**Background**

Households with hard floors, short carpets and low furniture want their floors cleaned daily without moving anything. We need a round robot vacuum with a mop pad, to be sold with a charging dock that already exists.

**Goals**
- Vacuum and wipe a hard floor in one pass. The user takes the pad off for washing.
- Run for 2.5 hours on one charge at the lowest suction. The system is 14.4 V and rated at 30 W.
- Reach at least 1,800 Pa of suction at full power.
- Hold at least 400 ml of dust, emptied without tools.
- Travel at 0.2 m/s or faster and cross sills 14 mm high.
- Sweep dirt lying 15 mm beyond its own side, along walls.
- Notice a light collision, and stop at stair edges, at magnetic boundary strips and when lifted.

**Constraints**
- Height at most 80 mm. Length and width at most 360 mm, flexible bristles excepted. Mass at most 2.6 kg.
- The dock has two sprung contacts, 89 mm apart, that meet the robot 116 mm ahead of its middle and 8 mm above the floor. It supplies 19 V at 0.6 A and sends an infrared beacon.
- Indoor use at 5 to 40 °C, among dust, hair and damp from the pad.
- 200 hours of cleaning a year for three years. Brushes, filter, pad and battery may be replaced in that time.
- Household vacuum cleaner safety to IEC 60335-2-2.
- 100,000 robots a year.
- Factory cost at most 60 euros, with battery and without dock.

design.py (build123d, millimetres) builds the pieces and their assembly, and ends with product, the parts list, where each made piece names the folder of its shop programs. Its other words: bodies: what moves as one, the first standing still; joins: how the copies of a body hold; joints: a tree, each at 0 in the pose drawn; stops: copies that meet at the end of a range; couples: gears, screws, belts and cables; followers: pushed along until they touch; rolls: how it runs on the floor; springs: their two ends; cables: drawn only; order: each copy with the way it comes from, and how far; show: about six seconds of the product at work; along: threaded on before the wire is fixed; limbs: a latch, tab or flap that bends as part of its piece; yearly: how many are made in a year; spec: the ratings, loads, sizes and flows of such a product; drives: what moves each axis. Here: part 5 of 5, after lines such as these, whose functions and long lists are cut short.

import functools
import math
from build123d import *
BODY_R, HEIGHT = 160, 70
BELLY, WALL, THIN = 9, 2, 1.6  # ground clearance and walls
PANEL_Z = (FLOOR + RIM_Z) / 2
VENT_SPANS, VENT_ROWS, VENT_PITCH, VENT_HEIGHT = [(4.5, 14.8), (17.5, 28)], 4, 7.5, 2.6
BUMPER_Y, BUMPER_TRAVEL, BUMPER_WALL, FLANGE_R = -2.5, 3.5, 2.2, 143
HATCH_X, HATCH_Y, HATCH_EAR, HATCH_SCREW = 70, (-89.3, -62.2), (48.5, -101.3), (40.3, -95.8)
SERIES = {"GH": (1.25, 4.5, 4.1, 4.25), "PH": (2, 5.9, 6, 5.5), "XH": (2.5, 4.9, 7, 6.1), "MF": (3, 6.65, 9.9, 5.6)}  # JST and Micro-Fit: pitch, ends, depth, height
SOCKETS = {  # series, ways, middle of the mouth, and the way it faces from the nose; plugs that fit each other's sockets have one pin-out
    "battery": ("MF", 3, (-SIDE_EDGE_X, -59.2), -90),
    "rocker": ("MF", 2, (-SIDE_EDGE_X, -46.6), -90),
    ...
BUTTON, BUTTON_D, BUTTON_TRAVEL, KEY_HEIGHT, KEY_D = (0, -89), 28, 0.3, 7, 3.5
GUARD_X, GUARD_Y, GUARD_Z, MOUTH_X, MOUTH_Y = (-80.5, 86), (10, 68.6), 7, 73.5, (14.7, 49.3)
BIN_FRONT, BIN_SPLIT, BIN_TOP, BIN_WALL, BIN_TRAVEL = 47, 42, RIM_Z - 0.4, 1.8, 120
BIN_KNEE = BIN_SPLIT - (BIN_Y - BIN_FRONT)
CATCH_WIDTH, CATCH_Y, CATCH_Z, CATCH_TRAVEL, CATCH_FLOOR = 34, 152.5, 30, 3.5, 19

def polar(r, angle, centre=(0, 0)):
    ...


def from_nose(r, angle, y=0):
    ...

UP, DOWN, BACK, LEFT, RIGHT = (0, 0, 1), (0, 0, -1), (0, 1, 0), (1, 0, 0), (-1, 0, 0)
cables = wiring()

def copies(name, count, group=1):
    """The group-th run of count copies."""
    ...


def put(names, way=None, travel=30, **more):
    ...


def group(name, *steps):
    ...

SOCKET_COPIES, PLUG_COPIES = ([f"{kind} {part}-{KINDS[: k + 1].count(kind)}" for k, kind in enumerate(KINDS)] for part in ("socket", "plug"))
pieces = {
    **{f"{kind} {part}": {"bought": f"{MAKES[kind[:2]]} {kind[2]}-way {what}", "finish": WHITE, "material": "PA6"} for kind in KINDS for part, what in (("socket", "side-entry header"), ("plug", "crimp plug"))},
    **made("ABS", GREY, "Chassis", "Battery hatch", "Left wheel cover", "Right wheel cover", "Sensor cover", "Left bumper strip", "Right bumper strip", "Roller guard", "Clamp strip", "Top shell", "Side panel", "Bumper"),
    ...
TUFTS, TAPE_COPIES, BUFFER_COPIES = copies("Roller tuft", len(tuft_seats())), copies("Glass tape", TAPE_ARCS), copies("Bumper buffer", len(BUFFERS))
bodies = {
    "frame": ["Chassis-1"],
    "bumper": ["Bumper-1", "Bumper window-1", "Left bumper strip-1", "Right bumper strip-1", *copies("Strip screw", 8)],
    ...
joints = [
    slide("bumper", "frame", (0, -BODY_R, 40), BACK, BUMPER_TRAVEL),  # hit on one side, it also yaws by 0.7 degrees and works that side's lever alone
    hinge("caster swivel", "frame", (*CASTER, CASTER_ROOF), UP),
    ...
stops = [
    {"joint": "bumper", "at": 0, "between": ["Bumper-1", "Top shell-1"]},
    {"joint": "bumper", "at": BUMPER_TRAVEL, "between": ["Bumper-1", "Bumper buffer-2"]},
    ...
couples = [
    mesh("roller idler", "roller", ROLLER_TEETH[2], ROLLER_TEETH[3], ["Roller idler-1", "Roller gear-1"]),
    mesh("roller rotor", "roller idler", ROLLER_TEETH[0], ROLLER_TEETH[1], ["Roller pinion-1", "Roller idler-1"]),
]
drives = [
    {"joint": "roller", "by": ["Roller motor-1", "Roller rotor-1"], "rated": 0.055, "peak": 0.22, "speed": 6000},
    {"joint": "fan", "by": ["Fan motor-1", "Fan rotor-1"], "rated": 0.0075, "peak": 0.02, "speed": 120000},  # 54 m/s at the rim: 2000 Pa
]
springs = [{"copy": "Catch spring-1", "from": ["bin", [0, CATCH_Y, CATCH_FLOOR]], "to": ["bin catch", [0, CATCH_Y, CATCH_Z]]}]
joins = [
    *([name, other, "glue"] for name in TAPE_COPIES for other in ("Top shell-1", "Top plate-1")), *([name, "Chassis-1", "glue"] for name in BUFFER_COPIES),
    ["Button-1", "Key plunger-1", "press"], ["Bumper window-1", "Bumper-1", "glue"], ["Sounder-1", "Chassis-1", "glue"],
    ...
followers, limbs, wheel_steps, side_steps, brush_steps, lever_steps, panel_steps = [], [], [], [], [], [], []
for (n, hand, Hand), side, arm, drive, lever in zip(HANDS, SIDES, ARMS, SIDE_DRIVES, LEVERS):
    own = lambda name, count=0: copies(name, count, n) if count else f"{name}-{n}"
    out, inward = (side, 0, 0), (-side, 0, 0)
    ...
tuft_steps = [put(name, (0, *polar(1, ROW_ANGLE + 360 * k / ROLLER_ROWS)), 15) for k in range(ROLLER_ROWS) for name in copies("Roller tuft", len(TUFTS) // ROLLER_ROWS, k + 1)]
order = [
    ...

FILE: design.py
    group(
        "roller drive", put("Roller gear case-1"), put("Roller bush-2", RIGHT), put(["Roller bush-1", "Idler pin-1"], RIGHT), put(["Roller motor-1", "Roller rotor-1"], LEFT), put(copies("Roller motor screw", 2), RIGHT),
        put("@roller shaft", RIGHT), put("Roller idler-1", RIGHT), put("Roller pinion-1", RIGHT), put("Roller gear lid-1", RIGHT), put(copies("Roller lid screw", 3), RIGHT),
    ),
    group("roller unit", put("Roller housing-1"), put("Roller coupling-1", DOWN), put("@roller drive", RIGHT, 55), *(put(name, LEFT, 10) for name in copies("Roller case screw", 2)), put("Inlet seal-1", (0, 1, 1))),
    put("@roller unit", UP, 60), put(copies("Housing screw", 4), UP, 50),
    *wheel_steps,
    *panel_steps,
    put("Exhaust hood-1", UP, 60), put("Exhaust screw-1", UP), put(copies("Wheel spring", 2), UP),  # the left spring lies over the hood
    group("impeller", put("Impeller-1"), put("Impeller shroud-1", UP)),
    group("fan", put("Fan scroll-1"), put(["Fan motor-1", "Fan rotor-1"], DOWN), put(copies("Fan motor screw", 3), UP), put("@impeller", UP), put("Fan cover-1", UP), put(["Inlet duct-1", "Exhaust duct-1"], UP), put("Outlet seal-1", BACK), put("Exhaust seal-1", DOWN)),
    put(copies("Fan damper", 3), UP), put("@fan", UP, 50), put(copies("Fan damper", 3, 2), UP), put(copies("Fan washer", 3), UP), put(copies("Fan screw", 3), UP, 45),
    put(copies("Rim board", 5), UP), put(copies("Rim hood", 5), UP), put(copies("Rim board screw", 5), UP),
    *lever_steps,
    group("main board", put("Main board-1"), put(SOCKET_COPIES, UP), put(["Key switch-1", "Key plunger-1"], UP)),
    put("@main board", UP), put(copies("Board screw", 4), UP), put("Button-1", UP),
    *(put(name, (*from_nose(1, entry[3]), 0), SERIES[entry[0]][2] + 1) for name, entry in zip(PLUG_COPIES, SOCKETS.values())),
    group("filter", put("Filter frame-1"), put("Filter mesh-1", UP), put("Filter foam-1", UP), put(["HEPA filter-1", "HEPA edge-1"], UP), put(copies("Frame grommet", 2), UP), put("Lid seal-1", DOWN)),
    group("bin lid", put("Bin lid-1"), put("@filter", DOWN)),
    group("mop", put("Mop pad-1"), put("Mop pile-1", DOWN), put("Mop binding-1", in_place="wound"), put([*copies("Hook tape", 3), *copies("Loop tape", 3)], UP), put("Mop plate-1", UP), put(copies("Mop magnet", 2), UP)),  # the binding is folded on as it is sewn
    group(
        "bin", put("Bin-1"), put("Catch spring-1", UP), put("Bin catch-1", UP, 45), put("Catch washer-1", DOWN), put("Catch screw-1", DOWN),
        put("@bin lid", UP), put("Hinge pin-1", LEFT, 22), put("Hinge pin-2", RIGHT, 22), put(copies("Bin magnet", 2), DOWN), put("@mop", DOWN),
    ),
    put("@bin", BACK, BIN_TRAVEL + 10),
    put("Top shell-1", UP, 50), put(copies("Shell screw", 6), DOWN, 50), put(copies("Rear screw", 2), UP, 50), put(TAPE_COPIES, UP), put("Top plate-1", UP),
    group("bumper", put("Bumper-1"), put("Bumper window-1", (0, -1, 0))),
    put("@bumper", UP, 60), put(["Left bumper strip-1", "Right bumper strip-1"], DOWN), put(copies("Strip screw", 8), DOWN),
    put("Battery-1", DOWN, 50), put("Battery hatch-1", path=[[0, -3.6, -1.3], [0, 0, -30]], turn={"at": [0, HATCH_Y[1], BELLY], "axis": list(LEFT), "angle": 20}), put(copies("Hatch screw", 2), DOWN),
    group("end cap", put("Roller end cap-1"), put("End cap bush-1", RIGHT)),
    group("roller", put("Roller core-1"), put("Roller blades-1", in_place="poured"), *tuft_steps, put("Roller drive end-1", RIGHT), put("Roller idle end-1", LEFT), put("Roller pin-1", LEFT), put("@end cap", LEFT)),
    put("@roller", path=[[4.8, 0, 0], [0, 0, -45]]),
    group("guard", put("Roller guard-1"), put(copies("Guard wire", 2), DOWN), put("Scraper lip-1", DOWN), put("Clamp strip-1", DOWN), put(copies("Clamp screw", 4), DOWN)),
    put("@guard", path=[[0, 1.2, 0], [0, 0, -30]], turn={"at": [0, GUARD_Y[0], BELLY], "axis": list(RIGHT), "angle": 25}),
    *brush_steps,
]

suction = {"of": "air", "in": [0, BIN_FRONT + 5, BIN_KNEE + 10], "out": [*polar(BODY_R - 5, sum(VENT_SPANS[1]) / 2), PANEL_Z + VENT_PITCH / 2]}
product = {
    "name": "Slim round robot vacuum with mop pad",
    "yearly": 100000,
    "pieces": pieces,
    "bodies": bodies,
    "joins": joins,
    "joints": joints,
    "stops": stops,
    "couples": couples,
    "followers": followers,
    "drives": drives,
    "springs": springs,
    "limbs": limbs,
    "cables": cables,
    "rolls": {"along": [0, -1, 0], "wheels": [["left wheel", "Tyre-1"], ["right wheel", "Tyre-2"], ["caster roller", "Caster roller-1"]]},
    "order": order,
    "show": [
        {"move": {"button": BUTTON_TRAVEL}, "seconds": 0.3},
        {"move": {"button": 0}, "light": True, "seconds": 0.3},
        {"move": {"roll": 400, "left brush": 1440, "right brush": 1440, "roller": 3600, "fan": 7200}, "seconds": 2.5, "steady": True},
        {"move": {"bumper": BUMPER_TRAVEL}, "seconds": 0.3},
        {"move": {"bumper": 0, "roll": 300, "left brush": 1800, "right brush": 1800, "roller": 4680, "fan": 9360}, "seconds": 0.8},
        {"move": {"bin catch": CATCH_TRAVEL}, "seconds": 0.3},
        {"move": {"bin": BIN_TRAVEL}, "seconds": 1.2},
    ],
    # The 2.5 hours are at the lowest suction, which draws 16 W in all.
    "spec": {"grams": 2300, "volts": 14.4, "watts": 30, "run_hours": 2.5, "size": [None, 323.5, HEIGHT], "flows": [suction]},
}
